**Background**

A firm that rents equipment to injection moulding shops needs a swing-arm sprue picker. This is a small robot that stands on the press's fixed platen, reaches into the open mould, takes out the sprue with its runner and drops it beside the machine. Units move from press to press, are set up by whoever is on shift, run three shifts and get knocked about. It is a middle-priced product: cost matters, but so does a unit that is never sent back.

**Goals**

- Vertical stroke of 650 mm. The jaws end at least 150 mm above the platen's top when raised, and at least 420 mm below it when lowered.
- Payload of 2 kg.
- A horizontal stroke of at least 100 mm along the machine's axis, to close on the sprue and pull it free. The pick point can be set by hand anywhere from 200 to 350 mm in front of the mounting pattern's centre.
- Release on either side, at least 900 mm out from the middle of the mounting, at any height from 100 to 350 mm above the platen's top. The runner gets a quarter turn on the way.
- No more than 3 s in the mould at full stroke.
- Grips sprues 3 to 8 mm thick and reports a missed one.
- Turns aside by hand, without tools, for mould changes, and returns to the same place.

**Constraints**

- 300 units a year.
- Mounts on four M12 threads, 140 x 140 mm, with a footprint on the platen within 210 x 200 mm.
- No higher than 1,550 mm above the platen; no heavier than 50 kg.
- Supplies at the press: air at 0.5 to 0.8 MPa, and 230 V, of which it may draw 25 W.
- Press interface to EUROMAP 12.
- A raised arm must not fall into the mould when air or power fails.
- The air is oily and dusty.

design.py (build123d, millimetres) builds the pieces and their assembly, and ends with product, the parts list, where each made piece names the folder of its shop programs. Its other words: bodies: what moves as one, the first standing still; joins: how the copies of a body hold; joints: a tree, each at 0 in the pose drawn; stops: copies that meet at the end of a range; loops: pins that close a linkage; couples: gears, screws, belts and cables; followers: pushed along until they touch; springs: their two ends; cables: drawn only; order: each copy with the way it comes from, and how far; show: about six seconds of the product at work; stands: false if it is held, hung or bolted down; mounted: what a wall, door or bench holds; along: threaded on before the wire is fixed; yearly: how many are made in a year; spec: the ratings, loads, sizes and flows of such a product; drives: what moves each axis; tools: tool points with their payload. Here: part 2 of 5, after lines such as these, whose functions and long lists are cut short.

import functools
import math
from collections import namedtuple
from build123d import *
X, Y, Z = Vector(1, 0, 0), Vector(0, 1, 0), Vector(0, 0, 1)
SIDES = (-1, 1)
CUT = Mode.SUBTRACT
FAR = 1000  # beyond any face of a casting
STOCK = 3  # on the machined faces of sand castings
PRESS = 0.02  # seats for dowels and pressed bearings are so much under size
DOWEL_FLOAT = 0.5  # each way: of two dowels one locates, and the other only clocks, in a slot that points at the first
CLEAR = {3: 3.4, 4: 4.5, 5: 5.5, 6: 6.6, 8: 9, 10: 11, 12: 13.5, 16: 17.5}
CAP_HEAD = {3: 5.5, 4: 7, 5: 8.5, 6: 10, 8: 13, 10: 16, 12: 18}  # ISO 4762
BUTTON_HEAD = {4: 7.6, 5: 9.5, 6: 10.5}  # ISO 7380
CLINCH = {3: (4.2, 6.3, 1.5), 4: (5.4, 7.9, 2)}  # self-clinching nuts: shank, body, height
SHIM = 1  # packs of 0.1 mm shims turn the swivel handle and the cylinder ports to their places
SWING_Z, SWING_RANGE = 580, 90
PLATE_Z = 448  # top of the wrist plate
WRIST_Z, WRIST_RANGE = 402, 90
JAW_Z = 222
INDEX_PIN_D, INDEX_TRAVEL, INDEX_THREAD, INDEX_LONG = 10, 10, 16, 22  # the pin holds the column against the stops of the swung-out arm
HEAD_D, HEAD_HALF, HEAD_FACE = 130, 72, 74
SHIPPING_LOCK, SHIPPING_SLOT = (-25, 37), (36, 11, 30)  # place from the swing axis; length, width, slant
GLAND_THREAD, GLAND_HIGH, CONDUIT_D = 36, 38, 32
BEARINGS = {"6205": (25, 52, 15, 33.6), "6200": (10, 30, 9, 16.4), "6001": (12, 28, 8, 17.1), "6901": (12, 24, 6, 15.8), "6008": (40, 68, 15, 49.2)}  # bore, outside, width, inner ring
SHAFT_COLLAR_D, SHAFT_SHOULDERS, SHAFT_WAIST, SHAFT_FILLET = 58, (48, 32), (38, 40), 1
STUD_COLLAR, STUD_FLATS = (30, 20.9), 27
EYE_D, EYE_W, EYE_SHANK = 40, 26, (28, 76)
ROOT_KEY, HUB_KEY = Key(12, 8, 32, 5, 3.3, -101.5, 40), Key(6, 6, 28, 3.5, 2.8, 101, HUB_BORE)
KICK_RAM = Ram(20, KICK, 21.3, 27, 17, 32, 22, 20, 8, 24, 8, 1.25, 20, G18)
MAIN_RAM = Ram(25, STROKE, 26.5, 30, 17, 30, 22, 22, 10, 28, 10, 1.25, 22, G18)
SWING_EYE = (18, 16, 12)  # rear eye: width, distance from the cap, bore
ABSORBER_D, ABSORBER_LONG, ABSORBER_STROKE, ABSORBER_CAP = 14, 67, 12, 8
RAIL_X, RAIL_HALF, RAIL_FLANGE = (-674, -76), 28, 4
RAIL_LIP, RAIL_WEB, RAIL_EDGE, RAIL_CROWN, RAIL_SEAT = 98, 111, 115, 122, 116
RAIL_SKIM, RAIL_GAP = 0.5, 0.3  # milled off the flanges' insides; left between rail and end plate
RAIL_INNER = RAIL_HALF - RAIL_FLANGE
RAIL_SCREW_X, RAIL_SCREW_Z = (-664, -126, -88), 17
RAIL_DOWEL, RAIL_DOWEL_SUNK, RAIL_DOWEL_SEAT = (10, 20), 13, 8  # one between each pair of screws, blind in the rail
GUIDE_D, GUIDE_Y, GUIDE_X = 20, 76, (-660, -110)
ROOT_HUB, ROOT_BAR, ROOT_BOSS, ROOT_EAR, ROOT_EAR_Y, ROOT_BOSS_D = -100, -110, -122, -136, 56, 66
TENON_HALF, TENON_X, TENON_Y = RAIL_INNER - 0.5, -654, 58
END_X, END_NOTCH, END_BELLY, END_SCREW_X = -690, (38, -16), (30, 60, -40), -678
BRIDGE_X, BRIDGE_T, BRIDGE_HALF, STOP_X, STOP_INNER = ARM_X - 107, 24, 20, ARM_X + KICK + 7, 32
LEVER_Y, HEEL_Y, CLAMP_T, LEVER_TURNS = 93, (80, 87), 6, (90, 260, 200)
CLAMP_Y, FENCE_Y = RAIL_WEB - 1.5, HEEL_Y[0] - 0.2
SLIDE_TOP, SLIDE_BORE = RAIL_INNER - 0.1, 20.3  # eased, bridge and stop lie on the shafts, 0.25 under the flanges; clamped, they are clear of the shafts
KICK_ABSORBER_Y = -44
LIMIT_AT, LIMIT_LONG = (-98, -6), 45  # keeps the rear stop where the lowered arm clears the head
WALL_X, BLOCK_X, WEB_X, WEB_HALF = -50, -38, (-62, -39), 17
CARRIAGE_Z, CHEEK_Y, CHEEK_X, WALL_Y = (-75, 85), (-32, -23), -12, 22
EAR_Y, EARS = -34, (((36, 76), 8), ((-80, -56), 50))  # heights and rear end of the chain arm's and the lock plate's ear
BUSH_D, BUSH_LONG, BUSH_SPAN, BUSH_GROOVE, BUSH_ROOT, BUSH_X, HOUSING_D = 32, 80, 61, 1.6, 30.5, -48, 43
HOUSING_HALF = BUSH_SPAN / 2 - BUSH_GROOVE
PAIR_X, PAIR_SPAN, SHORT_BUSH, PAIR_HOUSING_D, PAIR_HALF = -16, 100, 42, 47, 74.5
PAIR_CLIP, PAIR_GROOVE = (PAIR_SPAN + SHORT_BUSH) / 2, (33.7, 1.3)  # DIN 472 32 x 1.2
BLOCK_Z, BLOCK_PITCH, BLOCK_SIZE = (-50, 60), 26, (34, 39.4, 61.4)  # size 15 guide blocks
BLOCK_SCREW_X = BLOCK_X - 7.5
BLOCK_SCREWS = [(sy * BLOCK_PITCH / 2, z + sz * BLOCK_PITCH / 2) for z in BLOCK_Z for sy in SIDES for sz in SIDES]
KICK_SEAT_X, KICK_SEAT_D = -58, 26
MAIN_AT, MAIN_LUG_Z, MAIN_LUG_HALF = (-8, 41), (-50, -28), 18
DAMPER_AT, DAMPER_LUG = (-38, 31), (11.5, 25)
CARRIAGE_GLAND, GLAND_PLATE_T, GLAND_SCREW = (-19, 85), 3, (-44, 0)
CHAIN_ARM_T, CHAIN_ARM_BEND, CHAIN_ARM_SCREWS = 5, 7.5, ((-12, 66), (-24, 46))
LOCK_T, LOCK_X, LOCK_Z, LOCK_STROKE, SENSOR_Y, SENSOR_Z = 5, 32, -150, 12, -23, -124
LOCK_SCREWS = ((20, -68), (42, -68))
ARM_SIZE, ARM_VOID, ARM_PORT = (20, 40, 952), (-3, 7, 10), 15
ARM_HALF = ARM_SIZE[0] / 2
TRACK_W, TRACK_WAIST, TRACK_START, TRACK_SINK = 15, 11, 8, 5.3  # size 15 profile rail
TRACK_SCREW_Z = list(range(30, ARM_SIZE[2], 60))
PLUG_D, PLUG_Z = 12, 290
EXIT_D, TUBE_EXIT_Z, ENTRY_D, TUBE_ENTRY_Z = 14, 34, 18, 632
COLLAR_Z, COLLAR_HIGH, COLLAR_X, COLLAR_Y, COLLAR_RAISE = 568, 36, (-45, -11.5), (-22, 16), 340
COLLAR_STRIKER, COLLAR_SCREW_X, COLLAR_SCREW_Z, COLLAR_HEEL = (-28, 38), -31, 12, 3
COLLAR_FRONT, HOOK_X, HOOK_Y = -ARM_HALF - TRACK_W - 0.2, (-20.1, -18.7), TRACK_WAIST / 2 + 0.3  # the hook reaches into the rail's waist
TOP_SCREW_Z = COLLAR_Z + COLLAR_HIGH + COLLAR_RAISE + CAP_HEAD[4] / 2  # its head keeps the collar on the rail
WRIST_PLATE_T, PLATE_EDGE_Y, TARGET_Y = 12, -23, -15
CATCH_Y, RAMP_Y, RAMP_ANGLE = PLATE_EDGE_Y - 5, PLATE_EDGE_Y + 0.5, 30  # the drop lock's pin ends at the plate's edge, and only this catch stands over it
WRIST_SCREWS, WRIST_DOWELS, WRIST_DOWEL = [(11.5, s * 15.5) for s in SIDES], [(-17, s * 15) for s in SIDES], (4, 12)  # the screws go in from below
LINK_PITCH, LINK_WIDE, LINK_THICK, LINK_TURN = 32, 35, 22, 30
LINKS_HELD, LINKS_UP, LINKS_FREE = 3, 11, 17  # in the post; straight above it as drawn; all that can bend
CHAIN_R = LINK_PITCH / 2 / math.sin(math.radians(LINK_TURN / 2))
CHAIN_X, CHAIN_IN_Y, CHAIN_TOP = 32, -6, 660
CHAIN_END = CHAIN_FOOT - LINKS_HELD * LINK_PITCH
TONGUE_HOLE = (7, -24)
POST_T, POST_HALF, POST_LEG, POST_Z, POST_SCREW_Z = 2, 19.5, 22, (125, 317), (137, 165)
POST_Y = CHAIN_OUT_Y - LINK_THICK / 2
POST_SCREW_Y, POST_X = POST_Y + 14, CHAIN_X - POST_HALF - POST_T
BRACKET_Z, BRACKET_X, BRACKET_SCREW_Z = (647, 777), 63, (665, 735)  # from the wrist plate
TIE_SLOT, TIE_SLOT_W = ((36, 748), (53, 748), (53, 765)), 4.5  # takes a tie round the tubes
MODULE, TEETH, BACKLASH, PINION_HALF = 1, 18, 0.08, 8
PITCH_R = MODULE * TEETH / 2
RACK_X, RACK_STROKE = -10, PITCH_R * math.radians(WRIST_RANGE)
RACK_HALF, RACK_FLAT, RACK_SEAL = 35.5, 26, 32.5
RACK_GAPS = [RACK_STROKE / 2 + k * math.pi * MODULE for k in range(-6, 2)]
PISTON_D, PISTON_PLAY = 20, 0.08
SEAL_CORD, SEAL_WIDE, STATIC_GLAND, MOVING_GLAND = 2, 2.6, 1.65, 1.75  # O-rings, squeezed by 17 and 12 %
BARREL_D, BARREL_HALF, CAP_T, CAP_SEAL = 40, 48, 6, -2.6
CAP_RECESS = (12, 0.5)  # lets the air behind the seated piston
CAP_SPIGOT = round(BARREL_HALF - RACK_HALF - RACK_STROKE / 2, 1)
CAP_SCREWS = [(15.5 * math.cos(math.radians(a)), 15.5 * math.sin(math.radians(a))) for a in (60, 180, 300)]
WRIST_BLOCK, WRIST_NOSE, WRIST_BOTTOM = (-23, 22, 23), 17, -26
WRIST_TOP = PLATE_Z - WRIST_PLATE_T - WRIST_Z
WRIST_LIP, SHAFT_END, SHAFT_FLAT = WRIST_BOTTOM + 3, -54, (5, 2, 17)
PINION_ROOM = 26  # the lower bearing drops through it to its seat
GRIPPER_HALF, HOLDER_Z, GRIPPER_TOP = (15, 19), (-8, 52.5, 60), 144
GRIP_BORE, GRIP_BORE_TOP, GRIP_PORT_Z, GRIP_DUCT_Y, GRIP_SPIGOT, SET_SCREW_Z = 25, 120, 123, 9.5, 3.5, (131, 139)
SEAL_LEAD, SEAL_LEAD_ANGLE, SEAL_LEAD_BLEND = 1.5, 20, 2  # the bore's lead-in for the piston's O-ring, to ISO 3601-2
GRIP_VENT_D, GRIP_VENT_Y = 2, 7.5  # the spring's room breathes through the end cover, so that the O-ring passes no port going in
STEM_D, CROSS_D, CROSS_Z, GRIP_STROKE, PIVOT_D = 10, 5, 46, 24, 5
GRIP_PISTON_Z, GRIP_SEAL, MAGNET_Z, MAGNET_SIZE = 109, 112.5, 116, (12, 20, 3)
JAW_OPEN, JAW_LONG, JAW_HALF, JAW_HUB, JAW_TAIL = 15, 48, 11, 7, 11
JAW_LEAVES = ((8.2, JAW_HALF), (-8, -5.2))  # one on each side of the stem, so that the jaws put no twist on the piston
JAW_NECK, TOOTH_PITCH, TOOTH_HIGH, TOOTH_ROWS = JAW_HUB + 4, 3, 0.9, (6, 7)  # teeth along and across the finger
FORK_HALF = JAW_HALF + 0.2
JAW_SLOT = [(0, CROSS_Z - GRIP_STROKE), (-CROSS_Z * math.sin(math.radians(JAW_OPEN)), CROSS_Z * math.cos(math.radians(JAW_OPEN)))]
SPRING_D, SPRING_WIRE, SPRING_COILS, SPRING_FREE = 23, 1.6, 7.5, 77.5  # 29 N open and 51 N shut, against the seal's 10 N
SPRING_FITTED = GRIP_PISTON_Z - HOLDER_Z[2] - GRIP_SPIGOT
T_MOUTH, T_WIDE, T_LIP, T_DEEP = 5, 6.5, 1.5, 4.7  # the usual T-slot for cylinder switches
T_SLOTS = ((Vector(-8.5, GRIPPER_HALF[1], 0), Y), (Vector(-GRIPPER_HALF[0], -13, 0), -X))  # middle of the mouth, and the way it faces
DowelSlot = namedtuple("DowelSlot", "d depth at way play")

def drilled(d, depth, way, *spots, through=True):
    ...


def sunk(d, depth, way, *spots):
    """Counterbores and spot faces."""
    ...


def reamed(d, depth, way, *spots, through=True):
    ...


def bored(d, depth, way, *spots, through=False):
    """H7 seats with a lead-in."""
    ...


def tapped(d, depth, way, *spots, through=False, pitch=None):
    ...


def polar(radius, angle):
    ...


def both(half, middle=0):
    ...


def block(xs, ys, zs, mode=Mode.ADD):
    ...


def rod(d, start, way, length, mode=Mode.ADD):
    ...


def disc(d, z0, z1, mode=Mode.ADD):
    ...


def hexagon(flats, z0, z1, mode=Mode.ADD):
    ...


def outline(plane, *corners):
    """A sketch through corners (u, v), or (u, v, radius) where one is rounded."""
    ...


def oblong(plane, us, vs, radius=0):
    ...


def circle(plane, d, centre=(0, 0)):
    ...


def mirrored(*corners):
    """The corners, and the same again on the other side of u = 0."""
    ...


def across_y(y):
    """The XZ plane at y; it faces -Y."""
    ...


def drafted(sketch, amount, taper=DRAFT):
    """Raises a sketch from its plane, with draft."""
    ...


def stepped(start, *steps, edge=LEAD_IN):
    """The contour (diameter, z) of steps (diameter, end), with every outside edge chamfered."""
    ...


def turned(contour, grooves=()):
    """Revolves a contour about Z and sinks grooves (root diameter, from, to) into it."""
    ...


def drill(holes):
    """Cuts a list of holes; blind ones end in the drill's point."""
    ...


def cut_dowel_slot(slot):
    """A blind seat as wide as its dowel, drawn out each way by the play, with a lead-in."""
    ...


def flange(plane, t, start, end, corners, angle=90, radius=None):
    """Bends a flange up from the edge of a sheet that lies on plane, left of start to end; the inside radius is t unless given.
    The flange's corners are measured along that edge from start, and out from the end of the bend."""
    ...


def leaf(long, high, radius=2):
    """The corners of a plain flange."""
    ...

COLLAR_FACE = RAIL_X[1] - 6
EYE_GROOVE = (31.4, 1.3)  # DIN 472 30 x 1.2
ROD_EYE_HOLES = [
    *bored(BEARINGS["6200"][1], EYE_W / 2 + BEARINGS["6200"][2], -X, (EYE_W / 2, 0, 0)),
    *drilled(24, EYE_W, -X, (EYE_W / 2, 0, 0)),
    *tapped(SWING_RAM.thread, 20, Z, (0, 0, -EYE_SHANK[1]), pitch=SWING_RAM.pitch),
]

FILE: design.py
def make_rod_eye():
    """Carries the angle pin's two bearings on the swing cylinder's rod."""
    with BuildPart() as eye:
        with BuildSketch(Plane.YZ) as section:
            Circle(EYE_D / 2)
            Rectangle(*EYE_SHANK, align=(Align.CENTER, Align.MAX))
            fillet(section.vertices().filter_by(lambda v: -EYE_D / 2 < v.Y < -1), 20)
        extrude(amount=EYE_W / 2, both=True)
        drill(ROD_EYE_HOLES)
        rod(EYE_GROOVE[0], (BEARINGS["6200"][2], 0, 0), X, EYE_GROOVE[1], CUT)
    return eye.part


STUD_CLIP = STUD_COLLAR[1] + SWING_EYE[0] + 0.2
CLEVIS_STUD = stepped(-22, (16, 0), STUD_COLLAR, (SWING_EYE[2] - 0.05, STUD_CLIP + 4.5), edge=1)
CLEVIS_STUD_GROOVES = [(13, -4, 0), (9, STUD_CLIP, STUD_CLIP + 1.15)]


def make_clevis_stud():
    """The swing cylinder's pivot"""
    with BuildPart() as stud:
        turned(CLEVIS_STUD, CLEVIS_STUD_GROOVES)
        block(both(FAR), both(STUD_FLATS / 2), both(FAR), Mode.INTERSECT)
    return stud.part


# ---------------------------------------------------------------- Beam

ROOT_X = RAIL_X[1]
ROOT_RECESS = SHAFT_COLLAR_D + 2
ROOT_LEAD_IN = bored(ROOT_KEY.shaft, 1, -X, (COLLAR_FACE - ROOT_X, 0, 0))


def rail_fixings(*xs):
    """Two threads and a dowel's seat at each x, on both sides."""
    return [hole for s in SIDES for x in xs for hole in (
        *tapped(6, 13, Y * -s, *((x, s * RAIL_WEB, z) for z in both(RAIL_SCREW_Z))),
        *reamed(RAIL_DOWEL[0] - PRESS, RAIL_DOWEL_SUNK, Y * -s, (x, s * RAIL_WEB, 0), through=False))]


ROOT_BRACKET_HOLES = [
    *bored(ROOT_KEY.shaft, COLLAR_FACE - ROOT_BOSS, X, (ROOT_BOSS - ROOT_X, 0, 0), through=True),
    *bored(GUIDE_D, GUIDE_X[1] - ROOT_EAR + 1, X, *((ROOT_EAR - ROOT_X, s * GUIDE_Y, 0) for s in SIDES)),
    *rail_fixings(*(x - ROOT_X for x in RAIL_SCREW_X[1:])),
]


@functools.cache
def root_casting():
    """The root bracket as cast, parted at its rear face."""
    parting, reach = Plane.YZ.offset(STOCK), RAIL_WEB + STOCK
    with BuildPart() as hub:
        drafted(circle(parting, HEAD_D), ROOT_HUB - ROOT_X - STOCK)
        fillet(hub.edges().sort_by(Axis.X)[0], 5)
    with BuildPart() as root:
        drafted(oblong(parting, both(ROOT_EAR_Y + 20), both(TENON_HALF - 6)), ROOT_BAR - ROOT_X - STOCK, taper=3)
        add(hub.part)
        drafted(circle(parting, ROOT_BOSS_D + 2), ROOT_BOSS - ROOT_X - 2 * STOCK, taper=2)
        for side in SIDES:
            drafted(oblong(parting, (side * ROOT_EAR_Y, side * reach), both(TENON_HALF), 2), ROOT_EAR - ROOT_X - 2 * STOCK)
    return root.part


def make_root_bracket():
    """Its rear face lies on x = 0."""
    with BuildPart() as root:
        add(root_casting())
        block((ROOT_EAR - ROOT_X, 0), both(RAIL_WEB), both(FAR), Mode.INTERSECT)
        rod(ROOT_BOSS_D + 10, (ROOT_BOSS - ROOT_X, 0, 0), -X, 2 * STOCK, CUT)
        block(both(FAR), both(ROOT_KEY.wide / 2), (0, -ROOT_KEY.shaft / 2 - ROOT_KEY.hub), CUT)
        with BuildSketch(Plane.YZ):  # the shipping lock screw passes here into the head
            with Locations(SHIPPING_LOCK):
                SlotOverall(*SHIPPING_SLOT[:2], rotation=SHIPPING_SLOT[2])
        extrude(amount=ROOT_HUB - ROOT_X, mode=CUT)
        rod(ROOT_RECESS, (0, 0, 0), -X, ROOT_X - COLLAR_FACE, CUT)
        drill(ROOT_BRACKET_HOLES)
        drill(ROOT_LEAD_IN)
    return root.part


RAIL_LONG = RAIL_X[1] - RAIL_X[0]
RAIL_SPOTS = [(x - RAIL_X[0], RAIL_CROWN - RAIL_WEB, z) for x in RAIL_SCREW_X for z in both(RAIL_SCREW_Z)]
BEAM_RAIL_SLOT = DowelSlot(RAIL_DOWEL[0], RAIL_DOWEL_SEAT, Vector(RAIL_SCREW_X[1] - RAIL_X[0], 0, 0), Y, X * DOWEL_FLOAT)
BEAM_RAIL_HOLES = [
    *sunk(11, RAIL_CROWN - RAIL_SEAT, -Y, *RAIL_SPOTS),
    *drilled(CLEAR[6], RAIL_CROWN - RAIL_WEB, -Y, *RAIL_SPOTS),
    *bored(RAIL_DOWEL[0], RAIL_DOWEL_SEAT, Y, *((x - RAIL_X[0], 0, 0) for x in RAIL_SCREW_X[::2])),
]


def rail_section():
    """A channel with a crowned back, as extruded; the inside of its web is y = 0."""
    inner = RAIL_INNER - RAIL_SKIM
    with BuildSketch(Plane.YZ.shift_origin((0, -RAIL_WEB, 0))) as section:
        with BuildLine():
            ThreePointArc((RAIL_EDGE, -RAIL_HALF), (RAIL_CROWN, 0), (RAIL_EDGE, RAIL_HALF))
            upper = [(RAIL_EDGE, RAIL_HALF), (RAIL_LIP, RAIL_HALF), (RAIL_LIP, inner), (RAIL_WEB, inner)]
            Polyline(*upper, *((y, -z) for y, z in reversed(upper)))
        make_face()
        fillet(section.vertices().group_by(Axis.X)[-1], 3)
        fillet(section.vertices().filter_by(lambda v: v.X < RAIL_WEB + 0.1), 0.5)
    return section.sketch


def make_beam_rail():
    """The flanges' insides are milled true to the dowels, which carry the beam's moment into the root bracket."""
    with BuildPart() as rail:
        extrude(rail_section(), RAIL_LONG, dir=X)
        block((0, RAIL_LONG), (-FAR, 0), both(RAIL_INNER), CUT)
        cut_dowel_slot(BEAM_RAIL_SLOT)
        drill(BEAM_RAIL_HOLES)
    return rail.part


GUIDE_SHAFT = stepped(GUIDE_X[0] - GUIDE_X[1], (GUIDE_D, 0), edge=1)
GUIDE_SHAFT_HOLES = tapped(8, 16, -Z, (0, 0, 0))


def make_guide_shaft():
    """Hardened and ground shafting, 20 h6."""
    with BuildPart() as shaft:
        turned(GUIDE_SHAFT)
        drill(GUIDE_SHAFT_HOLES)
    return shaft.part


END_T = RAIL_X[0] - END_X - RAIL_GAP
END_PLATE_HOLES = [
    *bored(GUIDE_D, TENON_X - GUIDE_X[0], -X, *((TENON_X - END_X, s * GUIDE_Y, 0) for s in SIDES)),
    *drilled(CLEAR[8], TENON_X - END_X, -X, *((TENON_X - END_X, s * GUIDE_Y, 0) for s in SIDES)),
    *sunk(20, END_SCREW_X - END_X, X, *((0, s * GUIDE_Y, 0) for s in SIDES)),
    *rail_fixings(RAIL_SCREW_X[0] - END_X),
]


def make_end_plate():
    """Its front lies on x = 0; the kick cylinder passes through the notch at long reach."""
    with BuildPart() as plate:
        with BuildSketch(Plane.YZ) as face:
            with BuildLine():
                ThreePointArc((RAIL_EDGE, -RAIL_HALF), (RAIL_CROWN, 0), (RAIL_EDGE, RAIL_HALF))
                Polyline(*mirrored((RAIL_EDGE, RAIL_HALF), (END_NOTCH[0], RAIL_HALF), END_NOTCH))
                ThreePointArc((-RAIL_EDGE, RAIL_HALF), (-RAIL_CROWN, 0), (-RAIL_EDGE, -RAIL_HALF))
                Polyline(*mirrored((-RAIL_EDGE, -RAIL_HALF), (-END_BELLY[1] + 4, -RAIL_HALF), (-END_BELLY[0], END_BELLY[2])))
            make_face()
            fillet(face.vertices().filter_by(lambda v: abs(v.X) < TENON_Y), 16)
            fillet(face.vertices().filter_by(lambda v: abs(v.X) > RAIL_WEB), 3)
        extrude(amount=END_T, dir=X)
        for side in SIDES:
            extrude(oblong(Plane.YZ, (side * TENON_Y, side * RAIL_WEB), both(TENON_HALF), 1), TENON_X - END_X)
        drill(END_PLATE_HOLES)
    return plate.part


def clamp_end(side):
    """The end of a block that reaches under a rail's flange, with the heel and fence for its clamp plate."""
    corners = [(CLAMP_Y, -BRIDGE_HALF, 3), (CLAMP_Y, SLIDE_TOP), (HEEL_Y[1], SLIDE_TOP), (HEEL_Y[1], RAIL_HALF),
               (FENCE_Y, RAIL_HALF), (FENCE_Y, RAIL_HALF + 3), (FENCE_Y - 3, RAIL_HALF + 3), (FENCE_Y - 16, BRIDGE_HALF, 10)]
    return [(side * c[0], *c[1:]) for c in corners]


def clamp_holes(*sides):
    return [
        *reamed(SLIDE_BORE, BRIDGE_T, -X, *((BRIDGE_T / 2, s * GUIDE_Y, 0) for s in sides)),
        *tapped(6, 13, -Z, *((0, s * LEVER_Y, SLIDE_TOP) for s in sides)),
        *tapped(ABSORBER_D, BRIDGE_T, -X, (BRIDGE_T / 2, KICK_ABSORBER_Y, 0), through=True, pitch=1.5),
    ]


KICK_BRIDGE_HOLES = clamp_holes(*SIDES) + tapped(KICK_RAM.nose, BRIDGE_T, -X, (BRIDGE_T / 2, 0, 0), through=True, pitch=1.5) + sunk(31, SHIM, X, (-BRIDGE_T / 2, 0, 0))
REAR_STOP_HOLES = clamp_holes(-1) + tapped(6, 12, -X, (BRIDGE_T / 2, *LIMIT_AT))


def make_kick_bridge():
    """Slides on the guide shafts to set the reach, and carries the kick cylinder."""
    with BuildPart() as bridge:
        extrude(outline(Plane.YZ, *mirrored(*clamp_end(1))), BRIDGE_T / 2, both=True)
        drill(KICK_BRIDGE_HOLES)
    return bridge.part


def make_rear_stop():
    with BuildPart() as stop:
        extrude(outline(Plane.YZ, *clamp_end(-1), (-STOP_INNER, BRIDGE_HALF, 8), (-STOP_INNER, -BRIDGE_HALF, 8)), BRIDGE_T / 2, both=True)
        drill(REAR_STOP_HOLES)
    return stop.part


def make_clamp_plate():
    """Bears on heel and rail flange, with the lever's stud between them."""
    with BuildPart() as plate:
        extrude(oblong(Plane.XY, both(BRIDGE_T / 2), both(LEVER_Y - HEEL_Y[0]), 4), CLAMP_T)
        disc(CLEAR[6], 0, CLAMP_T, CUT)
    return plate.part


# ---------------------------------------------------------------- Carriage

CARRIAGE_HOLES = [
    *bored(BUSH_D, 2 * HOUSING_HALF, -X, (BUSH_X + HOUSING_HALF, -GUIDE_Y, 0), through=True),
    *bored(BUSH_D, 2 * PAIR_HALF, -X, (PAIR_X + PAIR_HALF, GUIDE_Y, 0), through=True),
    *sunk(8, BLOCK_SCREW_X - WALL_X, X, *((WALL_X, y, z) for y, z in BLOCK_SCREWS)),
    *drilled(CLEAR[4], BLOCK_X - WALL_X, X, *((WALL_X, y, z) for y, z in BLOCK_SCREWS)),
    *sunk(KICK_SEAT_D, KICK_SEAT_X - WEB_X[0], X, (WEB_X[0], 0, 0)),
    *tapped(KICK_RAM.thread, BLOCK_X + 2 - KICK_SEAT_X, X, (KICK_SEAT_X, 0, 0), through=True),
    *sunk(31, PAIR_HOUSING_D / 2 - MAIN_LUG_Z[1] + SHIM, -Z, (*MAIN_AT, PAIR_HOUSING_D / 2)),
    *tapped(MAIN_RAM.nose, MAIN_LUG_Z[1] - MAIN_LUG_Z[0], Z, (*MAIN_AT, MAIN_LUG_Z[0]), through=True, pitch=1.5),
    *(h for s, z in zip(SIDES, CARRIAGE_Z) for h in tapped(ABSORBER_D, DAMPER_LUG[1], Z * -s, (*DAMPER_AT, z), through=s > 0, pitch=1.5)),
    *tapped(5, 9, -Z, (*GLAND_SCREW, CARRIAGE_Z[1])),
    *tapped(6, CHEEK_Y[1] + 1 - EAR_Y, Y, *((x, EAR_Y, z) for x, z in (*CHAIN_ARM_SCREWS, *LOCK_SCREWS)), through=True),
]


@functools.cache
def carriage_casting():
    """The carriage as cast, parted at the front of its upright wall."""
    parting, tall = Plane.YZ.offset(WALL_X), (CARRIAGE_Z[0] - 2, CARRIAGE_Z[1] + 2)
    lug_y = both(DAMPER_LUG[0], DAMPER_AT[1])
    (near, far), low, high = both(MAIN_LUG_HALF, MAIN_AT[1]), MAIN_LUG_Z[0], MAIN_LUG_Z[1] + 2
    with BuildPart() as carriage:
        for sketch, front, rear in [
            (oblong(parting, (CHEEK_Y[0] + 4, WALL_Y + 2), tall), WALL_X, BLOCK_X - 2),
            (oblong(parting, both(BLOCK_SIZE[0] / 2), (tall[0] + 0.6, tall[1] - 0.6)), WALL_X, BLOCK_X + 2),
            (oblong(parting, CHEEK_Y, (tall[0] - 1, tall[1] + 1)), WALL_X, CHEEK_X),
            (oblong(parting, both(GUIDE_Y), both(WEB_HALF)), *WEB_X),
            (outline(parting, (near, low), (far, low, 4), (far, high, 4), (near, high)), WALL_X, MAIN_AT[0] + MAIN_LUG_HALF),
            (oblong(parting, lug_y, (tall[0] - 1, CARRIAGE_Z[0] + DAMPER_LUG[1] + 2), 3), WALL_X, DAMPER_AT[0] + 12),
            (oblong(parting, lug_y, (CARRIAGE_Z[1] - DAMPER_LUG[1], tall[1] + 1), 3), WALL_X, DAMPER_AT[0] + 12),
            *((oblong(parting, (EAR_Y - 4, CHEEK_Y[1] + 1), heights, 4), WALL_X, end) for heights, end in EARS),
            (circle(parting, HOUSING_D, (-GUIDE_Y, 0)), *both(HOUSING_HALF + 2, BUSH_X)),
            (circle(parting, PAIR_HOUSING_D, (GUIDE_Y, 0)), *both(PAIR_HALF + 2, PAIR_X)),
        ]:
            for x in {front, rear} - {WALL_X}:
                drafted(sketch, x - WALL_X)
    return carriage.part


def make_carriage():
    with BuildPart() as carriage:
        add(carriage_casting())
        block(both(PAIR_HALF, PAIR_X), both(FAR), CARRIAGE_Z, Mode.INTERSECT)
        block((BLOCK_X, FAR), both(BLOCK_SIZE[0] / 2 + 1), both(FAR), CUT)
        for heights, _ in EARS:
            block(both(FAR), (-FAR, EAR_Y), (heights[0] - 1, heights[1] + 1), CUT)
        for way in SIDES:
            rod(HOUSING_D + 0.5, (BUSH_X + way * HOUSING_HALF, -GUIDE_Y, 0), X * way, STOCK, CUT)
            rod(PAIR_GROOVE[0], (PAIR_X + way * PAIR_CLIP, GUIDE_Y, 0), X * way, PAIR_GROOVE[1], CUT)
        drill(CARRIAGE_HOLES)
    return carriage.part


SPACER_LONG, SPACER_BORE = PAIR_SPAN - SHORT_BUSH, 25
BUSH_SPACER = stepped(0, (BUSH_D - 0.1, SPACER_LONG))


def make_bush_spacer():
    """Keeps the two short bushes apart"""
    with BuildPart() as spacer:
        turned(BUSH_SPACER)
        disc(SPACER_BORE, 0, SPACER_LONG, CUT)
    return spacer.part


def make_gland_plate():
    """Lies on the carriage and holds the conduit's end."""
    x, y = CARRIAGE_GLAND
    with BuildPart() as plate:
        extrude(outline(Plane.XY, (WALL_X - 2, -9, 3), (BLOCK_X, -9, 3), (BLOCK_X, 19, 2), (-26, 19, 3), (-26, y - 27, 3), (x + 26, y - 27, 16), (x + 26, y + 26, 24), (WALL_X - 2, y + 26, 24)), GLAND_PLATE_T)
        for d, spot in ((GLAND_THREAD + 0.5, CARRIAGE_GLAND), (ABSORBER_D + 0.5, DAMPER_AT), (CLEAR[5], GLAND_SCREW)):
            drill(drilled(d, GLAND_PLATE_T, Z, (*spot, 0)))
    return plate.part


LOCK_PLATE_HOLES = tapped(12, LOCK_T, Y, (LOCK_X, -LOCK_T, SENSOR_Z), through=True, pitch=1)


def make_lock_plate():
    """Hangs from the carriage with the arm-up sensor and the drop lock; its inner face is y = 0."""
    top = LOCK_SCREWS[0][1] + 10
    with BuildPart() as plate:
        extrude(outline(Plane.XZ, (10, top, 4), (52, top, 4), (52, top - 18, 8), (LOCK_X + 12, SENSOR_Z + 16, 8), (LOCK_X + 14, LOCK_Z - 14, 4), (LOCK_X - 14, LOCK_Z - 14, 4), (10, SENSOR_Z + 10, 8)), LOCK_T)
        drill(LOCK_PLATE_HOLES + drilled(16.3, LOCK_T, -Y, (LOCK_X, 0, LOCK_Z)) + drilled(CLEAR[6], LOCK_T, -Y, *((x, 0, z) for x, z in LOCK_SCREWS)))
    return plate.part


CHAIN_ARM_HOLES = [
    *drilled(CLEAR[4], CHAIN_ARM_T, -X, *((POST_X, POST_SCREW_Y, z) for z in POST_SCREW_Z)),
    *drilled(CLEAR[6], CHAIN_ARM_T, -Y, *((x, EAR_Y, z) for x, z in CHAIN_ARM_SCREWS)),
]


def make_chain_arm():
    """Reaches out from the carriage, over the near rail's levers, to the chain post."""
    t, (low, high) = CHAIN_ARM_T, (EARS[0][0][0], 104)
    plane = Plane(origin=(POST_X, 0, 0), x_dir=-Y, z_dir=-X)
    root, tip = t + CHAIN_ARM_BEND - EAR_Y, -POST_Y
    with BuildPart() as arm:
        extrude(outline(plane, (root, low), (root + 14, low, 6), (82, 86, 12), (tip - 12, 86, 10), (tip, 106, 10), (tip, POST_SCREW_Z[1] + 10, 3), (tip - 23, POST_SCREW_Z[1] + 10, 3),
                        (tip - 32, 122, 8), (root + 14, 114, 10), (root + 4, high), (root, high)), t)
        flange(plane, t, (root, high), (root, low), [(0, 0), (high - low, 0), (high - low, 32, 4), (high - low - 20, 32, 8), (high - low - 40, 19, 8), (0, 8, 3)], radius=CHAIN_ARM_BEND)
        drill(CHAIN_ARM_HOLES)
    return arm.part


def make_chain_post():
    """A channel that backs the chain's standing run; the inside of its web is y = 0."""
    t, wide, long = POST_T, POST_HALF - POST_T, POST_Z[1] - POST_Z[0]
    plane = Plane(origin=(0, -t, 0), x_dir=-X, z_dir=Y)
    with BuildPart() as post:
        extrude(oblong(plane, both(wide), (0, long)), t)
        flange(plane, t, (wide, 0), (wide, long), leaf(long, POST_LEG - t))
        flange(plane, t, (-wide, long), (-wide, 0), leaf(long, POST_LEG - t))
        with BuildSketch(plane):  # for the ties that relieve the tubes
            with Locations((0, 28), (0, 50)):
                SlotOverall(18, 5)
        extrude(amount=t, mode=CUT)
        drill(drilled(CLEAR[4], t, -Y, *((s * TONGUE_HOLE[0], 0, CHAIN_END + TONGUE_HOLE[1] - POST_Z[0]) for s in SIDES)))
        drill(drilled(CLEAR[4], t, -X, *((-POST_HALF, POST_SCREW_Y - POST_Y, z - POST_Z[0]) for z in POST_SCREW_Z)))
    return post.part


# ---------------------------------------------------------------- Arm

ARM_PORT_D = 4.2  # the core size of M5
ARM_PROFILE_HOLES = [
    *tapped(4, ARM_HALF + ARM_VOID[0], X, *((-ARM_HALF, 0, z) for z in TRACK_SCREW_Z), through=True),
    *tapped(4, ARM_SIZE[0], X, (-ARM_HALF, ARM_PORT, TOP_SCREW_Z), through=True),
    *tapped(4, ARM_SIZE[0], X, *((-ARM_HALF, ARM_PORT, z) for z in BRACKET_SCREW_Z), through=True),
    *tapped(5, 16, Z, *((0, s * ARM_PORT, 0) for s in SIDES)),
    *sunk(EXIT_D, 13, Y, (1, -ARM_SIZE[1] / 2, TUBE_EXIT_Z)),
    *sunk(PLUG_D, 13, Y, (1, -ARM_SIZE[1] / 2, PLUG_Z)),
    *sunk(ENTRY_D, 5, -X, (ARM_HALF, 0, TUBE_ENTRY_Z)),
]


def arm_section():
    """A box with a thick wall for the rail's screws and two screw ports."""
    with BuildSketch() as section:
        RectangleRounded(*ARM_SIZE[:2], 1.5)
        with Locations(((ARM_VOID[0] + ARM_VOID[1]) / 2, 0)):
            RectangleRounded(ARM_VOID[1] - ARM_VOID[0], 2 * ARM_VOID[2], 2, mode=CUT)
        with Locations((0, -ARM_PORT), (0, ARM_PORT)):
            Circle(ARM_PORT_D / 2, mode=CUT)
    return section.sketch


def make_arm_profile():
    with BuildPart() as profile:
        extrude(arm_section(), ARM_SIZE[2])
        drill(ARM_PROFILE_HOLES)
    return profile.part


COLLAR_GAP = 1 - TRACK_W / 2  # the collar's face toward its jaw
STOP_COLLAR_HOLES = tapped(6, 12, Y, *((COLLAR_SCREW_X, COLLAR_GAP, z) for z in (0, *both(COLLAR_SCREW_Z))))
COLLAR_JAW_HOLES = drilled(CLEAR[6], -COLLAR_Y[0] - TRACK_W / 2, -Y, *((COLLAR_SCREW_X, -TRACK_W / 2, z) for z in (0, *both(COLLAR_SCREW_Z))))


def rail_hook(side):
    block(HOOK_X, (side * HOOK_Y, side * TRACK_W / 2), both(COLLAR_HIGH / 2))


def make_stop_collar():
    """The lever holds it on the rail while it is set; two 12.9 screws at 15 N m then hold 4 kN against the absorber's 1.15 kN."""
    with BuildPart() as collar:
        extrude(outline(Plane.XY, (COLLAR_X[0], COLLAR_GAP), (COLLAR_FRONT, COLLAR_GAP), (COLLAR_FRONT, TRACK_W / 2), (COLLAR_X[1], TRACK_W / 2), (COLLAR_X[1], COLLAR_Y[1]),
                        (COLLAR_STRIKER[0], COLLAR_Y[1]), COLLAR_STRIKER, (COLLAR_X[0], COLLAR_STRIKER[1])), COLLAR_HIGH / 2, both=True)
        rail_hook(1)
        drill(STOP_COLLAR_HOLES)
    return collar.part


def make_collar_jaw():
    """Rocks on its heel and squeezes the rail against the collar."""
    with BuildPart() as jaw:
        block(COLLAR_X, (COLLAR_Y[0], -TRACK_W / 2), both(COLLAR_HIGH / 2))
        block((COLLAR_X[0], COLLAR_X[0] + COLLAR_HEEL), (COLLAR_Y[0], COLLAR_GAP), both(COLLAR_HIGH / 2))
        rail_hook(-1)
        drill(COLLAR_JAW_HOLES)
    return jaw.part


CHAIN_SCREW_Z = SWING_Z + CHAIN_TOP + TONGUE_HOLE[1] - PLATE_Z

def make_chain_bracket():
    """Carries the chain's moving end behind the arm."""
    t, (low, high) = POST_T, BRACKET_Z
    face = CHAIN_IN_Y - LINK_THICK / 2 - t
    plane = Plane.YZ.offset(ARM_HALF)
    reach = BRACKET_X - ARM_HALF - 2 * t
    with BuildPart() as bracket:
        extrude(outline(plane, (face + 2 * t, low), (ARM_PORT + 7, low, 3), (ARM_PORT + 7, high, 3), (face + 2 * t, high)), t)
        flange(plane, t, (face + 2 * t, high), (face + 2 * t, low), [(0, 0), (high - low, 0), (high - low, 4), (70, reach, 8), (24, reach, 8), (0, reach - 7, 3)])
        with BuildSketch(across_y(face)):
            for a, b in zip(TIE_SLOT, TIE_SLOT[1:]):
                SlotCenterPoint(((a[0] + b[0]) / 2, (a[1] + b[1]) / 2), b, TIE_SLOT_W)
        extrude(amount=-t, mode=CUT)
        drill(drilled(CLEAR[4], t, X, *((ARM_HALF, ARM_PORT, z) for z in BRACKET_SCREW_Z)))
        drill(drilled(CLEAR[4], t, Y, *((x, face, CHAIN_SCREW_Z) for x in both(TONGUE_HOLE[0], CHAIN_X))))
    return bracket.part


WRIST_PLATE_SLOT = DowelSlot(WRIST_DOWEL[0], WRIST_DOWEL[1] / 2 + 1, Vector(*WRIST_DOWELS[1], -WRIST_PLATE_T), Z, Y * DOWEL_FLOAT)
WRIST_PLATE_HOLES = [
    *drilled(CLEAR[5], WRIST_PLATE_T, Z, *((0, y, -WRIST_PLATE_T) for y in both(ARM_PORT))),
    *tapped(6, WRIST_PLATE_T, Z, *((x, y, -WRIST_PLATE_T) for x, y in WRIST_SCREWS), through=True),
    *reamed(WRIST_DOWEL[0], WRIST_PLATE_T, Z, (*WRIST_DOWELS[0], -WRIST_PLATE_T)),
    *sunk(9, 5.5, Z, *((0, s * ARM_PORT, -WRIST_PLATE_T) for s in SIDES)),
    *sunk(19, 1, Z, (0, 0, -WRIST_PLATE_T)),
    *tapped(MAIN_RAM.thread, WRIST_PLATE_T, Z, (*MAIN_AT, -WRIST_PLATE_T), through=True, pitch=MAIN_RAM.pitch),
    *tapped(8, WRIST_PLATE_T, Z, (LOCK_X, TARGET_Y, -WRIST_PLATE_T), through=True),
]


def make_wrist_plate():
    """Joins arm, cylinder rod and wrist; as the arm rises, the ramp on its rear ear pushes the drop lock's pin back, which then catches under it."""
    catch = [(LOCK_X - 18, PLATE_EDGE_Y, 10), (LOCK_X - 8, CATCH_Y, 6), (LOCK_X + 10, CATCH_Y, 4)]
    with BuildPart() as plate:
        extrude(outline(Plane.XY, (-26, PLATE_EDGE_Y, 4), *catch, (LOCK_X + 10, 0, 6), (23, 22, 10), (6, MAIN_AT[1] + 14, 10), (-20, MAIN_AT[1] + 14, 10),
                        (DAMPER_AT[0] - 9, DAMPER_AT[1] + 7, 6), (DAMPER_AT[0] - 9, DAMPER_AT[1] - 7, 6), (-26, 8, 10)), -WRIST_PLATE_T)
        foot = RAMP_Y - WRIST_PLATE_T * math.tan(math.radians(RAMP_ANGLE))
        extrude(outline(Plane.YZ, (RAMP_Y, 0), (foot, 0), (foot, -WRIST_PLATE_T)), FAR, both=True, mode=CUT)
        cut_dowel_slot(WRIST_PLATE_SLOT)
        drill(WRIST_PLATE_HOLES)
    return plate.part


# ---------------------------------------------------------------- Wrist

UPPER_BEARING_Z, LOWER_BEARING_TOP = WRIST_TOP - BEARINGS["6001"][2], WRIST_LIP + BEARINGS["6901"][2]
WRIST_HOUSING_HOLES = [
    *bored(PISTON_D, 2 * BARREL_HALF, Y, (RACK_X, -BARREL_HALF, 0), through=True),
    *(h for s in SIDES for h in tapped(3, 8.5, Y * -s, *((RACK_X + u, s * BARREL_HALF, v) for u, v in CAP_SCREWS))),
    *bored(BEARINGS["6001"][1], BEARINGS["6001"][2], -Z, (0, 0, WRIST_TOP)),
    *sunk(PINION_ROOM, UPPER_BEARING_Z - LOWER_BEARING_TOP, -Z, (0, 0, UPPER_BEARING_Z)),
    *bored(BEARINGS["6901"][1] - PRESS / 2, BEARINGS["6901"][2], -Z, (0, 0, LOWER_BEARING_TOP)),
    *drilled(20, WRIST_TOP - WRIST_BOTTOM, -Z, (0, 0, WRIST_TOP)),
    *drilled(CLEAR[6], WRIST_TOP - WRIST_BOTTOM, -Z, *((x, y, WRIST_TOP) for x, y in WRIST_SCREWS)),
    *reamed(WRIST_DOWEL[0] - PRESS, WRIST_DOWEL[1] / 2, -Z, *((x, y, WRIST_TOP) for x, y in WRIST_DOWELS), through=False),
]


def make_wrist_housing():
    """A bearing block with the rack's barrel across it."""
    front, rear, half = WRIST_BLOCK
    with BuildPart() as housing:
        with BuildSketch(Plane.XZ) as side:
            Polygon((-WRIST_NOSE, WRIST_BOTTOM), (WRIST_NOSE, WRIST_BOTTOM), (rear, 0), (rear, WRIST_TOP), (front, WRIST_TOP), (front, 0), align=None)
            with Locations((RACK_X, 0)):
                Circle(BARREL_D / 2)
            fillet(side.vertices().filter_by(lambda v: v.X < RACK_X and 1 < abs(v.Y) < BARREL_D / 2), 9)
        extrude(amount=half, both=True)
        rod(BARREL_D, (RACK_X, -BARREL_HALF, 0), Y, 2 * BARREL_HALF)
        drill(WRIST_HOUSING_HOLES)
        drill(bored(PISTON_D, 1, -Y, (RACK_X, BARREL_HALF, 0)))
    return housing.part


def seal_groove(bore, gland, z):
    return (bore - 2 * gland, *both(SEAL_WIDE / 2, z))


WRIST_CAP = stepped(-CAP_SPIGOT, (PISTON_D - PISTON_PLAY, 0), (BARREL_D, CAP_T))
WRIST_CAP_GROOVES = [seal_groove(PISTON_D, STATIC_GLAND, CAP_SEAL)]
WRIST_CAP_HOLES = [
    *tapped(5, 5.5, -Z, (0, 0, CAP_T)),
    *drilled(*CAP_RECESS, Z, (0, 0, -CAP_SPIGOT), through=False),
    *sunk(6, 3.2, -Z, *((u, v, CAP_T) for u, v in CAP_SCREWS)),
    *drilled(CLEAR[3], CAP_T, -Z, *((u, v, CAP_T) for u, v in CAP_SCREWS)),
]


def make_wrist_cap():
    """Closes the barrel, stops the rack and takes the air in."""
    with BuildPart() as cap:
        turned(WRIST_CAP, WRIST_CAP_GROOVES)
        drill(WRIST_CAP_HOLES)
    return cap.part


RACK_PISTON = stepped(-RACK_HALF, (PISTON_D - PISTON_PLAY, RACK_HALF))
RACK_PISTON_GROOVES = [seal_groove(PISTON_D, MOVING_GLAND, z) for z in both(RACK_SEAL)]
RACK_LINE = -RACK_X - PITCH_R  # the pitch line, from the piston's axis
RACK_ROOT = RACK_LINE - 1.25 * MODULE


def make_rack_piston():
    """A double piston along Z with the rack toward +X"""
    lean, half = math.tan(math.radians(20)), math.pi * MODULE / 4 + BACKLASH / 2
    root, tip = RACK_ROOT, RACK_LINE + MODULE
    with BuildPart() as piston:
        turned(RACK_PISTON, RACK_PISTON_GROOVES)
        block((tip, FAR), both(FAR), both(RACK_FLAT), CUT)
        for ends in ((-RACK_FLAT, RACK_GAPS[0]), (RACK_GAPS[-1], RACK_FLAT)):
            block((root, FAR), both(FAR), ends, CUT)
        with BuildSketch(Plane.XZ):
            with Locations(*((0, z) for z in RACK_GAPS)):
                narrow, wide = half - 1.25 * MODULE * lean, half + MODULE * lean
                Polygon((root, -narrow), (tip, -wide), (tip, wide), (root, narrow), align=None)
        extrude(amount=PISTON_D, both=True, mode=CUT)
    return piston.part


WRIST_SHAFT = stepped(SHAFT_END, (11.98, WRIST_LIP - 1), (12, LOWER_BEARING_TOP), (15, -PINION_HALF), (MODULE * (TEETH + 2), PINION_HALF), (15, UPPER_BEARING_Z), (12, WRIST_TOP - 0.5), edge=0.3)


def tooth_gap():
    """The involute gap that follows the tooth on +X."""
    pressure = math.radians(20)
    base, root, tip = PITCH_R * math.cos(pressure), PITCH_R - 1.25 * MODULE, PITCH_R + 1.2 * MODULE

    def flank(radius, side):
        roll = math.acos(min(base / radius, 1))
        half = (math.pi * MODULE / 2 + BACKLASH) / (2 * PITCH_R) - math.tan(pressure) + pressure + math.tan(roll) - roll
        return polar(radius, 180 / TEETH + side * math.degrees(half))

    with BuildSketch() as gap:
        with BuildLine():
            for side in SIDES:
                Spline(*(flank(base + (tip - base) * k / 4, side) for k in range(5)))
            Polyline(flank(base, -1), flank(root, -1), flank(root, 1), flank(base, 1))
            Line(flank(tip, -1), flank(tip, 1))
        make_face()
    return gap.sketch


def make_wrist_shaft():
    """The pinion is cut on it, and the gripper's set screws bear on a flat with a lip under it"""
    gap = tooth_gap()
    with BuildPart() as shaft:
        turned(WRIST_SHAFT)
        with BuildSketch():
            with PolarLocations(0, TEETH):
                add(gap)
        extrude(amount=PINION_HALF, both=True, mode=CUT)
        block(both(FAR), (-FAR, -SHAFT_FLAT[0]), [SHAFT_END + z for z in SHAFT_FLAT[1:]], CUT)
    return shaft.part


# ---------------------------------------------------------------- Gripper

HOLDER_SCREW_Y = 15.5
GRIPPER_BODY_HOLES = [
    *drilled(5, GRIP_PORT_Z + 2 - GRIP_BORE_TOP, Z, (0, GRIP_DUCT_Y, GRIP_BORE_TOP), through=False),
    *tapped(3, 10, Z, *((0, s * HOLDER_SCREW_Y, HOLDER_Z[2]) for s in SIDES)),
    *bored(12, GRIPPER_TOP - (WRIST_Z + SHAFT_END - JAW_Z), -Z, (0, 0, GRIPPER_TOP)),
    *tapped(5, GRIPPER_HALF[1] - 5, Y, *((0, -GRIPPER_HALF[1], z) for z in SET_SCREW_Z), through=True),
    *tapped(5, 5.5, -Y, (0, GRIPPER_HALF[1], GRIP_PORT_Z)),
]


def t_section(plane, play=0):
    """Of the slot, or with play of the switch in it; the slot's mouth lies on v = 0."""
    neck, foot = T_MOUTH / 2 - play, T_WIDE / 2 - play
    return outline(plane, *mirrored((neck, 0), (neck, -T_LIP), (foot, -T_LIP), (foot, 2 * play - T_DEEP)))


def make_gripper_body():
    with BuildPart() as body:
        extrude(oblong(Plane.XY.offset(HOLDER_Z[2]), both(GRIPPER_HALF[0]), both(GRIPPER_HALF[1]), 2), GRIPPER_TOP - HOLDER_Z[2])
        for mouth, facing in T_SLOTS:
            extrude(t_section(Plane(mouth, x_dir=facing.cross(Z), z_dir=Z)), GRIPPER_TOP, mode=CUT)
        drill(GRIPPER_BODY_HOLES)
        disc(GRIP_BORE, HOLDER_Z[2], GRIP_BORE_TOP, CUT)
        with Locations((0, 0, HOLDER_Z[2] + SEAL_LEAD / 2)):
            Cone(GRIP_BORE / 2 + SEAL_LEAD * math.tan(math.radians(SEAL_LEAD_ANGLE)), GRIP_BORE / 2, SEAL_LEAD, mode=CUT)
        fillet(body.edges().filter_by(GeomType.CIRCLE).filter_by_position(Axis.Z, *both(0.1, HOLDER_Z[2] + SEAL_LEAD)), SEAL_LEAD_BLEND)
    return body.part


JAW_HOLDER_HOLES = [
    *reamed(STEM_D, HOLDER_Z[2] + GRIP_SPIGOT - HOLDER_Z[1], -Z, (0, 0, HOLDER_Z[2] + GRIP_SPIGOT)),
    *drilled(GRIP_VENT_D, HOLDER_Z[2] + GRIP_SPIGOT - HOLDER_Z[1], -Z, (0, GRIP_VENT_Y, HOLDER_Z[2] + GRIP_SPIGOT)),
    *drilled(CLEAR[3], HOLDER_Z[2] - HOLDER_Z[1], -Z, *((0, s * HOLDER_SCREW_Y, HOLDER_Z[2]) for s in SIDES)),
    *reamed(PIVOT_D - PRESS, 2 * GRIPPER_HALF[0], X, (-GRIPPER_HALF[0], 0, 0)),
    *drilled(CROSS_D + 0.5, 2 * GRIPPER_HALF[0], X, (-GRIPPER_HALF[0], 0, CROSS_Z)),  # the cross pin is pressed in through here
]


def make_jaw_holder():
    """The cylinder's end cover, forked for the jaws."""
    with BuildPart() as holder:
        extrude(outline(Plane.YZ, *mirrored((GRIPPER_HALF[1], HOLDER_Z[0], 10), (GRIPPER_HALF[1], HOLDER_Z[2]))), GRIPPER_HALF[0], both=True)
        disc(GRIP_BORE - PISTON_PLAY, HOLDER_Z[2], HOLDER_Z[2] + GRIP_SPIGOT)
        block(both(FORK_HALF), both(FAR), (-FAR, HOLDER_Z[1]), CUT)
        drill(JAW_HOLDER_HOLES)
    return holder.part


GRIPPER_PISTON = stepped(CROSS_Z - 6, (STEM_D - 0.05, GRIP_PISTON_Z), (GRIP_BORE - PISTON_PLAY, MAGNET_Z), (MAGNET_SIZE[0] - 0.1, GRIP_BORE_TOP))
GRIPPER_PISTON_GROOVES = [seal_groove(GRIP_BORE, MOVING_GLAND, GRIP_SEAL)]
GRIPPER_PISTON_HOLES = reamed(CROSS_D - PRESS, STEM_D, X, (-STEM_D / 2, 0, CROSS_Z))


def make_gripper_piston():
    """Its cross pin runs in the jaws' slots, and its crown carries the magnet for the sprue sensor"""
    with BuildPart() as piston:
        turned(GRIPPER_PISTON, GRIPPER_PISTON_GROOVES)
        drill(GRIPPER_PISTON_HOLES)
    return piston.part


def make_gripper_spring():
    with BuildPart() as spring:
        disc(SPRING_D, 0, SPRING_FITTED)
        disc(SPRING_D - 2 * SPRING_WIRE, 0, SPRING_FITTED, CUT)
    return spring.part


JAW_HOLES = reamed(PIVOT_D + 0.1, 2 * JAW_HALF, -X, (JAW_HALF, 0, 0))


def jaw_casting():
    """Drawn shut: a finger at -Y with cross-cut teeth, and two leaves that are its hub and tail."""
    rows, across = TOOTH_ROWS
    teeth = [(-TOOTH_HIGH * (k % 2), k * TOOTH_PITCH / 2 - JAW_LONG, 0.5 * (k % 2)) for k in range(2 * rows)]
    neck = [(-TOOTH_HIGH, -JAW_NECK), (-JAW_HUB - 1, -JAW_NECK)]
    with BuildSketch(Plane.YZ) as side:
        Circle(JAW_HUB)
        Polygon((-JAW_HUB, 0), *reversed(neck), (-TOOTH_HIGH, 0), align=None)
        for a, b in (((0, 0), JAW_SLOT[0]), JAW_SLOT):
            SlotCenterPoint(((a[0] + b[0]) / 2, (a[1] + b[1]) / 2), b, JAW_TAIL)
    with BuildPart() as jaw:
        extrude(outline(Plane.YZ, *teeth, *neck, (-JAW_HUB - 1, -JAW_LONG / 2, 10), (-4, -JAW_LONG, 1)), JAW_HALF, both=True)
        for k in range(across):
            x, half = (k - (across - 1) / 2) * TOOTH_PITCH, 0.4 * TOOTH_PITCH
            extrude(outline(Plane.XY.offset(-JAW_LONG), (x - half, 0), (x, -TOOTH_HIGH, 0.5), (x + half, 0)), rows * TOOTH_PITCH, mode=CUT)
        for x0, x1 in JAW_LEAVES:
            extrude(side.sketch.moved(Pos(x0, 0, 0)), x1 - x0)
        fillet(jaw.edges().filter_by(Axis.Y).filter_by_position(Axis.Z, *both(0.1, -JAW_NECK)).filter_by_position(Axis.X, *both(JAW_HALF - 1)), 1)
    return jaw.part


def make_jaw():
    (y0, z0), (y1, z1) = JAW_SLOT
    with BuildPart() as jaw:
        add(jaw_casting())
        with BuildSketch(Plane.YZ):
            with Locations(((y0 + y1) / 2, (z0 + z1) / 2)):
                SlotCenterToCenter(math.dist(*JAW_SLOT) + 1, CROSS_D + 0.1, rotation=math.degrees(math.atan2(z1 - z0, y1 - y0)))
        extrude(amount=JAW_HALF, both=True, mode=CUT)
        drill(JAW_HOLES)
    return jaw.part


# ---------------------------------------------------------------- Standard parts

def make_cap_screw(d, long):
    """ISO 4762"""
    with BuildPart() as screw:
        turned([(0.8 * d, -long), (d, 0.1 * d - long), (d, 0), (CAP_HEAD[d], 0), (CAP_HEAD[d], 0.9 * d), (CAP_HEAD[d] - 0.2 * d, d)])
        hexagon(0.8 * d, 0.45 * d, d, CUT)
    return screw.part


def make_button_screw(d, long):
    """ISO 7380"""
    with BuildPart() as screw:
        turned([(0.8 * d, -long), (d, 0.1 * d - long), (d, 0), (BUTTON_HEAD[d], 0), (BUTTON_HEAD[d], 0.08 * d), (0.9 * BUTTON_HEAD[d], 0.22 * d), (0.78 * d, 0.55 * d)])
        hexagon(0.62 * d, 0.2 * d, d, CUT)
    return screw.part


def make_hexagon_screw():
    """ISO 4017 M16 x 40"""
    with BuildPart() as screw:
        turned([(13, -40), (16, -38.5), (16, 0)])
        hexagon(24, 0, 10)
    return screw.part


def make_countersunk_screw(d, long):
    """ISO 10642"""
    with BuildPart() as screw:
        turned([(0.8 * d, -long), (d, 0.1 * d - long), (d, -0.62 * d), (2.24 * d, 0)])
        hexagon(0.66 * d, -d / 2, 0, CUT)
    return screw.part


def make_shoulder_screw():
    """ISO 7379 8 x 16, M6"""
    with BuildPart() as screw:
        turned(stepped(-11, (6, -2.6), (4.6, 0), (8, 16), (13, 21.5)))
        hexagon(4, 18.2, 21.5, CUT)
    return screw.part


def make_set_screw(d, long):
    """ISO 4026"""
    with BuildPart() as screw:
        turned(stepped(-long, (d, 0), edge=d / 10))
        hexagon(d / 2, -0.6 * d, 0, CUT)
    return screw.part


def make_nut(d, flats, high, collar=0):
    with BuildPart() as nut:
        hexagon(flats, 0, high)
        if collar:
            disc(flats - 1, high, high + collar)
        disc(d, 0, high + collar, CUT)
    return nut.part


def make_ring(bore, outside, high):
    with BuildPart() as ring:
        disc(outside, 0, high)
        disc(bore, 0, high, CUT)
    return ring.part


def make_dowel(d, long):
    """ISO 2338 and ISO 8734"""
    with BuildPart() as dowel:
        turned(stepped(0, (d, long), edge=d / 10))
    return dowel.part


def make_inner_ring(size, corner=0):
    bore, _, wide, race = BEARINGS[size]
    with BuildPart() as ring:
        add(make_ring(bore, race, wide))
        if corner:
            chamfer(ring.edges().filter_by(GeomType.CIRCLE).group_by(SortBy.RADIUS)[0], corner)
    return ring.part


def make_outer_ring(size):
    _, outside, wide, race = BEARINGS[size]
    return make_ring(race + 0.1, outside, wide)


def make_circlip(bore, outside, thick, gap):
    with BuildPart() as clip:
        add(make_ring(bore, outside, thick))
        block(both(gap / 2), (-outside, 0), (0, thick), CUT)
    return clip.part


def make_shaft_nut():
    """DIN 981 KM5"""
    with BuildPart() as nut:
        turned([(32, 0), (38, 1.7), (38, 7)])
        disc(25, 0, 7, CUT)
        with PolarLocations(19, 4):
            Box(4, 5, 20, mode=CUT)
    return nut.part


def make_key(key):
    with BuildPart() as feather:
        with BuildSketch():
            SlotOverall(key.long, key.wide)
        extrude(amount=key.high)
    return feather.part


def make_o_ring(bore):
    with BuildPart() as ring:
        Torus((bore - SEAL_CORD) / 2, SEAL_CORD / 2)
    return ring.part


def make_grommet(panel, shut=False):
    """For a 25 mm hole in a wall that lies under z = 0."""
    with BuildPart() as grommet:
        turned(stepped(-panel - 2, (27.5, -panel), (25, 0), (29, 2), edge=0.4))
        disc(19, -1 if shut else -panel - 2, 2, CUT)
    return grommet.part


def make_rubber_plug(hole, long, shut=False):
    """Shut, it blanks a hole; open, it keeps tubes off the hole's edge."""
    with BuildPart() as plug:
        turned(stepped(-long, (hole + 0.2, 0), (hole + 3.5, 1.5), edge=0.3))
        disc(hole - 2, -long, 0 if shut else 1.5, CUT)
    return plug.part


def make_clinch_stud():
    with BuildPart() as stud:
        turned([(4, 0), (4, 9.5), (3.1, 10)])
    return stud.part


def make_clinch_nut(d):
    shank, body, high = CLINCH[d]
    with BuildPart() as nut:
        turned([(shank, -0.9), (shank, 0), (body, 0), (body, high)])
        disc(d, -0.9, high, CUT)
    return nut.part


def make_index_body():
    with BuildPart() as body:
        disc(INDEX_THREAD, -INDEX_LONG, 0)
        hexagon(17, 0, 7)
        disc(INDEX_PIN_D + 0.06, -INDEX_LONG, 7, CUT)
    return body.part


def make_index_pin():
    d, tip = INDEX_PIN_D - 0.04, -INDEX_LONG - INDEX_TRAVEL
    with BuildPart() as pin:
        turned([(d - 1, tip), (d, tip + 0.5), (d, 7.3), (17, 7.3), (18, 15), (28, 22), (26, 26), (14, 31.3)])
    return pin.part


def make_lever_stud():
    with BuildPart() as stud:
        turned(stepped(-20, (6, 0), (13, 6), (11.5, 13.8), (4.4, 22.9), (8.5, 25.5), edge=0.4))
    return stud.part


def make_lever_handle():
    with BuildPart() as lever:
        for x, z, wide, high in ((0, 18.2, 11.5, 9.3), (19, 22.4, 10, 7.8), (41, 31.2, 11.8, 8.1), (63, 35.3, 12.6, 7.4)):
            with BuildSketch(Plane((x, 0, z), x_dir=Y, z_dir=X)):
                Ellipse(wide / 2, high / 2)
        loft()
        turned([(18.5, 6), (16.4, 25), (14.4, 26)])
        disc(11.7, 6, 14.1, CUT)
        disc(4.6, 6, 26, CUT)
        disc(8.8, 16.9, 26, CUT)
    return lever.part


def make_tension_lever():
    with BuildPart() as lever:
        turned(stepped(-25, (6, 0), (13, 16)))
        rod(6, (0, 0, 11), X, 30)
        with Locations((33, 0, 11)):
            Sphere(6)
    return lever.part


# ---------------------------------------------------------------- Bought guides and chain

def make_ball_bush():
    """LM20LUU"""
    with BuildPart() as bush:
        turned(stepped(0, (BUSH_D, BUSH_LONG)), [(BUSH_ROOT, *both(BUSH_GROOVE / 2, z)) for z in both((BUSH_SPAN - BUSH_GROOVE) / 2, BUSH_LONG / 2)])
        disc(GUIDE_D + 0.04, 0, BUSH_LONG, CUT)
    return bush.part


def make_short_bush():
    """LM20UU"""
    with BuildPart() as bush:
        turned(stepped(0, (BUSH_D, SHORT_BUSH)))
        disc(GUIDE_D + 0.04, 0, SHORT_BUSH, CUT)
    return bush.part


def track_section(play=0):
    """The rail stands on x = 0 and rises toward -X."""
    w, n, h = TRACK_W / 2 + play, TRACK_WAIST / 2 + play, TRACK_W
    return outline(Plane((0, 0, 0), x_dir=Y, z_dir=Z), *mirrored((w, -play), (w, 0.45 * h), (n, 0.58 * h), (n, 0.68 * h), (w, 0.8 * h), (w, 0.95 * h + play), (w - 0.05 * h, h + play)))


def make_guide_rail():
    with BuildPart() as rail:
        extrude(track_section(), ARM_SIZE[2] - TRACK_START)
        spots = [(-TRACK_W, 0, z - TRACK_START) for z in TRACK_SCREW_Z]
        drill(sunk(7.5, TRACK_SINK, X, *spots) + drilled(CLEAR[4], TRACK_W, X, *spots))
    return rail.part


GUIDE_BLOCK_HOLES = tapped(4, 5, X, *((BLOCK_X + ARM_HALF, y, z) for y in both(BLOCK_PITCH / 2) for z in both(BLOCK_PITCH / 2)))


def make_guide_block():
    wide, steel, long = BLOCK_SIZE
    top = BLOCK_X + ARM_HALF
    with BuildPart() as carriage:
        block((top, -4.3), both(wide / 2), both(steel / 2))
        block((top + 1.2, -4.3), both(wide / 2 - 0.5), both(long / 2))
        extrude(track_section(0.05), long, both=True, mode=CUT)
        drill(GUIDE_BLOCK_HOLES)
    return carriage.part


def chain_piece(z0, z1, eye=None, pin=None, tongue=None):
    """A closed link that bends toward +Y, with its eyes and pins at those heights."""
    wide, thick, inner, lap = LINK_WIDE / 2, LINK_THICK / 2, LINK_WIDE / 2 - 5, LINK_WIDE / 2 - 2.5
    wedge = thick * math.tan(math.radians(LINK_TURN / 2 + 1))
    with BuildPart() as link:
        extrude(outline(Plane.YZ, (-thick, z0 + 0.3), (0, z0 + 0.3), (thick, z0 + 0.3 + wedge), (thick, z1 - 0.3 - wedge), (0, z1 - 0.3), (-thick, z1 - 0.3)), wide, both=True)
        for side in SIDES:
            if eye is not None:
                rod(17, (0, 0, eye), X * side, lap, CUT)
                rod(16.6, (side * lap, 0, eye), X * side, wide - lap)
                rod(6.2, (0, 0, eye), X * side, wide, CUT)
            if pin is not None:
                rod(17, (side * (lap - 0.1), 0, pin), X * side, wide, CUT)
                rod(16.6, (side * inner, 0, pin), X * side, lap - 0.1 - inner)
                rod(6, (side * inner, 0, pin), X * side, wide - inner)
        block(both(inner), both(thick - 2), both(FAR), CUT)
        if tongue:
            side, way = tongue
            block(both(inner), (side * thick, side * (thick - 2)), (way * 6, way * (7 - TONGUE_HOLE[1])))
            drill(drilled(CLEAR[4], thick, Y * side, *((x, 0, -way * TONGUE_HOLE[1]) for x in both(TONGUE_HOLE[0]))))
    return link.part


def make_chain_link():
    return chain_piece(0, LINK_PITCH, eye=0, pin=LINK_PITCH)


def make_chain_fixed_end():
    return chain_piece(-16, 0, pin=0, tongue=(-1, -1))


def make_chain_moving_end():
    return chain_piece(0, 16, eye=0, tongue=(1, 1))


def chain_headings(drop):
    """The angle of each free link from upright, with the arm let down by drop."""
    straight = LINKS_UP * LINK_PITCH - drop / 2

    def point(run):
        turn = min(max(run - straight, 0) / CHAIN_R, math.pi)
        return complex(CHAIN_R * (1 - math.cos(turn)), min(run, straight) + CHAIN_R * math.sin(turn) - max(run - straight - math.pi * CHAIN_R, 0))

    for _ in range(3):
        run, headings = 0, []
        for _ in range(LINKS_FREE):
            ahead = run + LINK_PITCH
            for _ in range(4):
                ahead += LINK_PITCH - abs(point(ahead) - point(run))
            chord, run = point(ahead) - point(run), ahead
            headings.append(math.degrees(math.atan2(abs(chord.real), chord.imag)))
        straight += (LINKS_UP * LINK_PITCH - drop - point(run).imag) / 2
    return headings
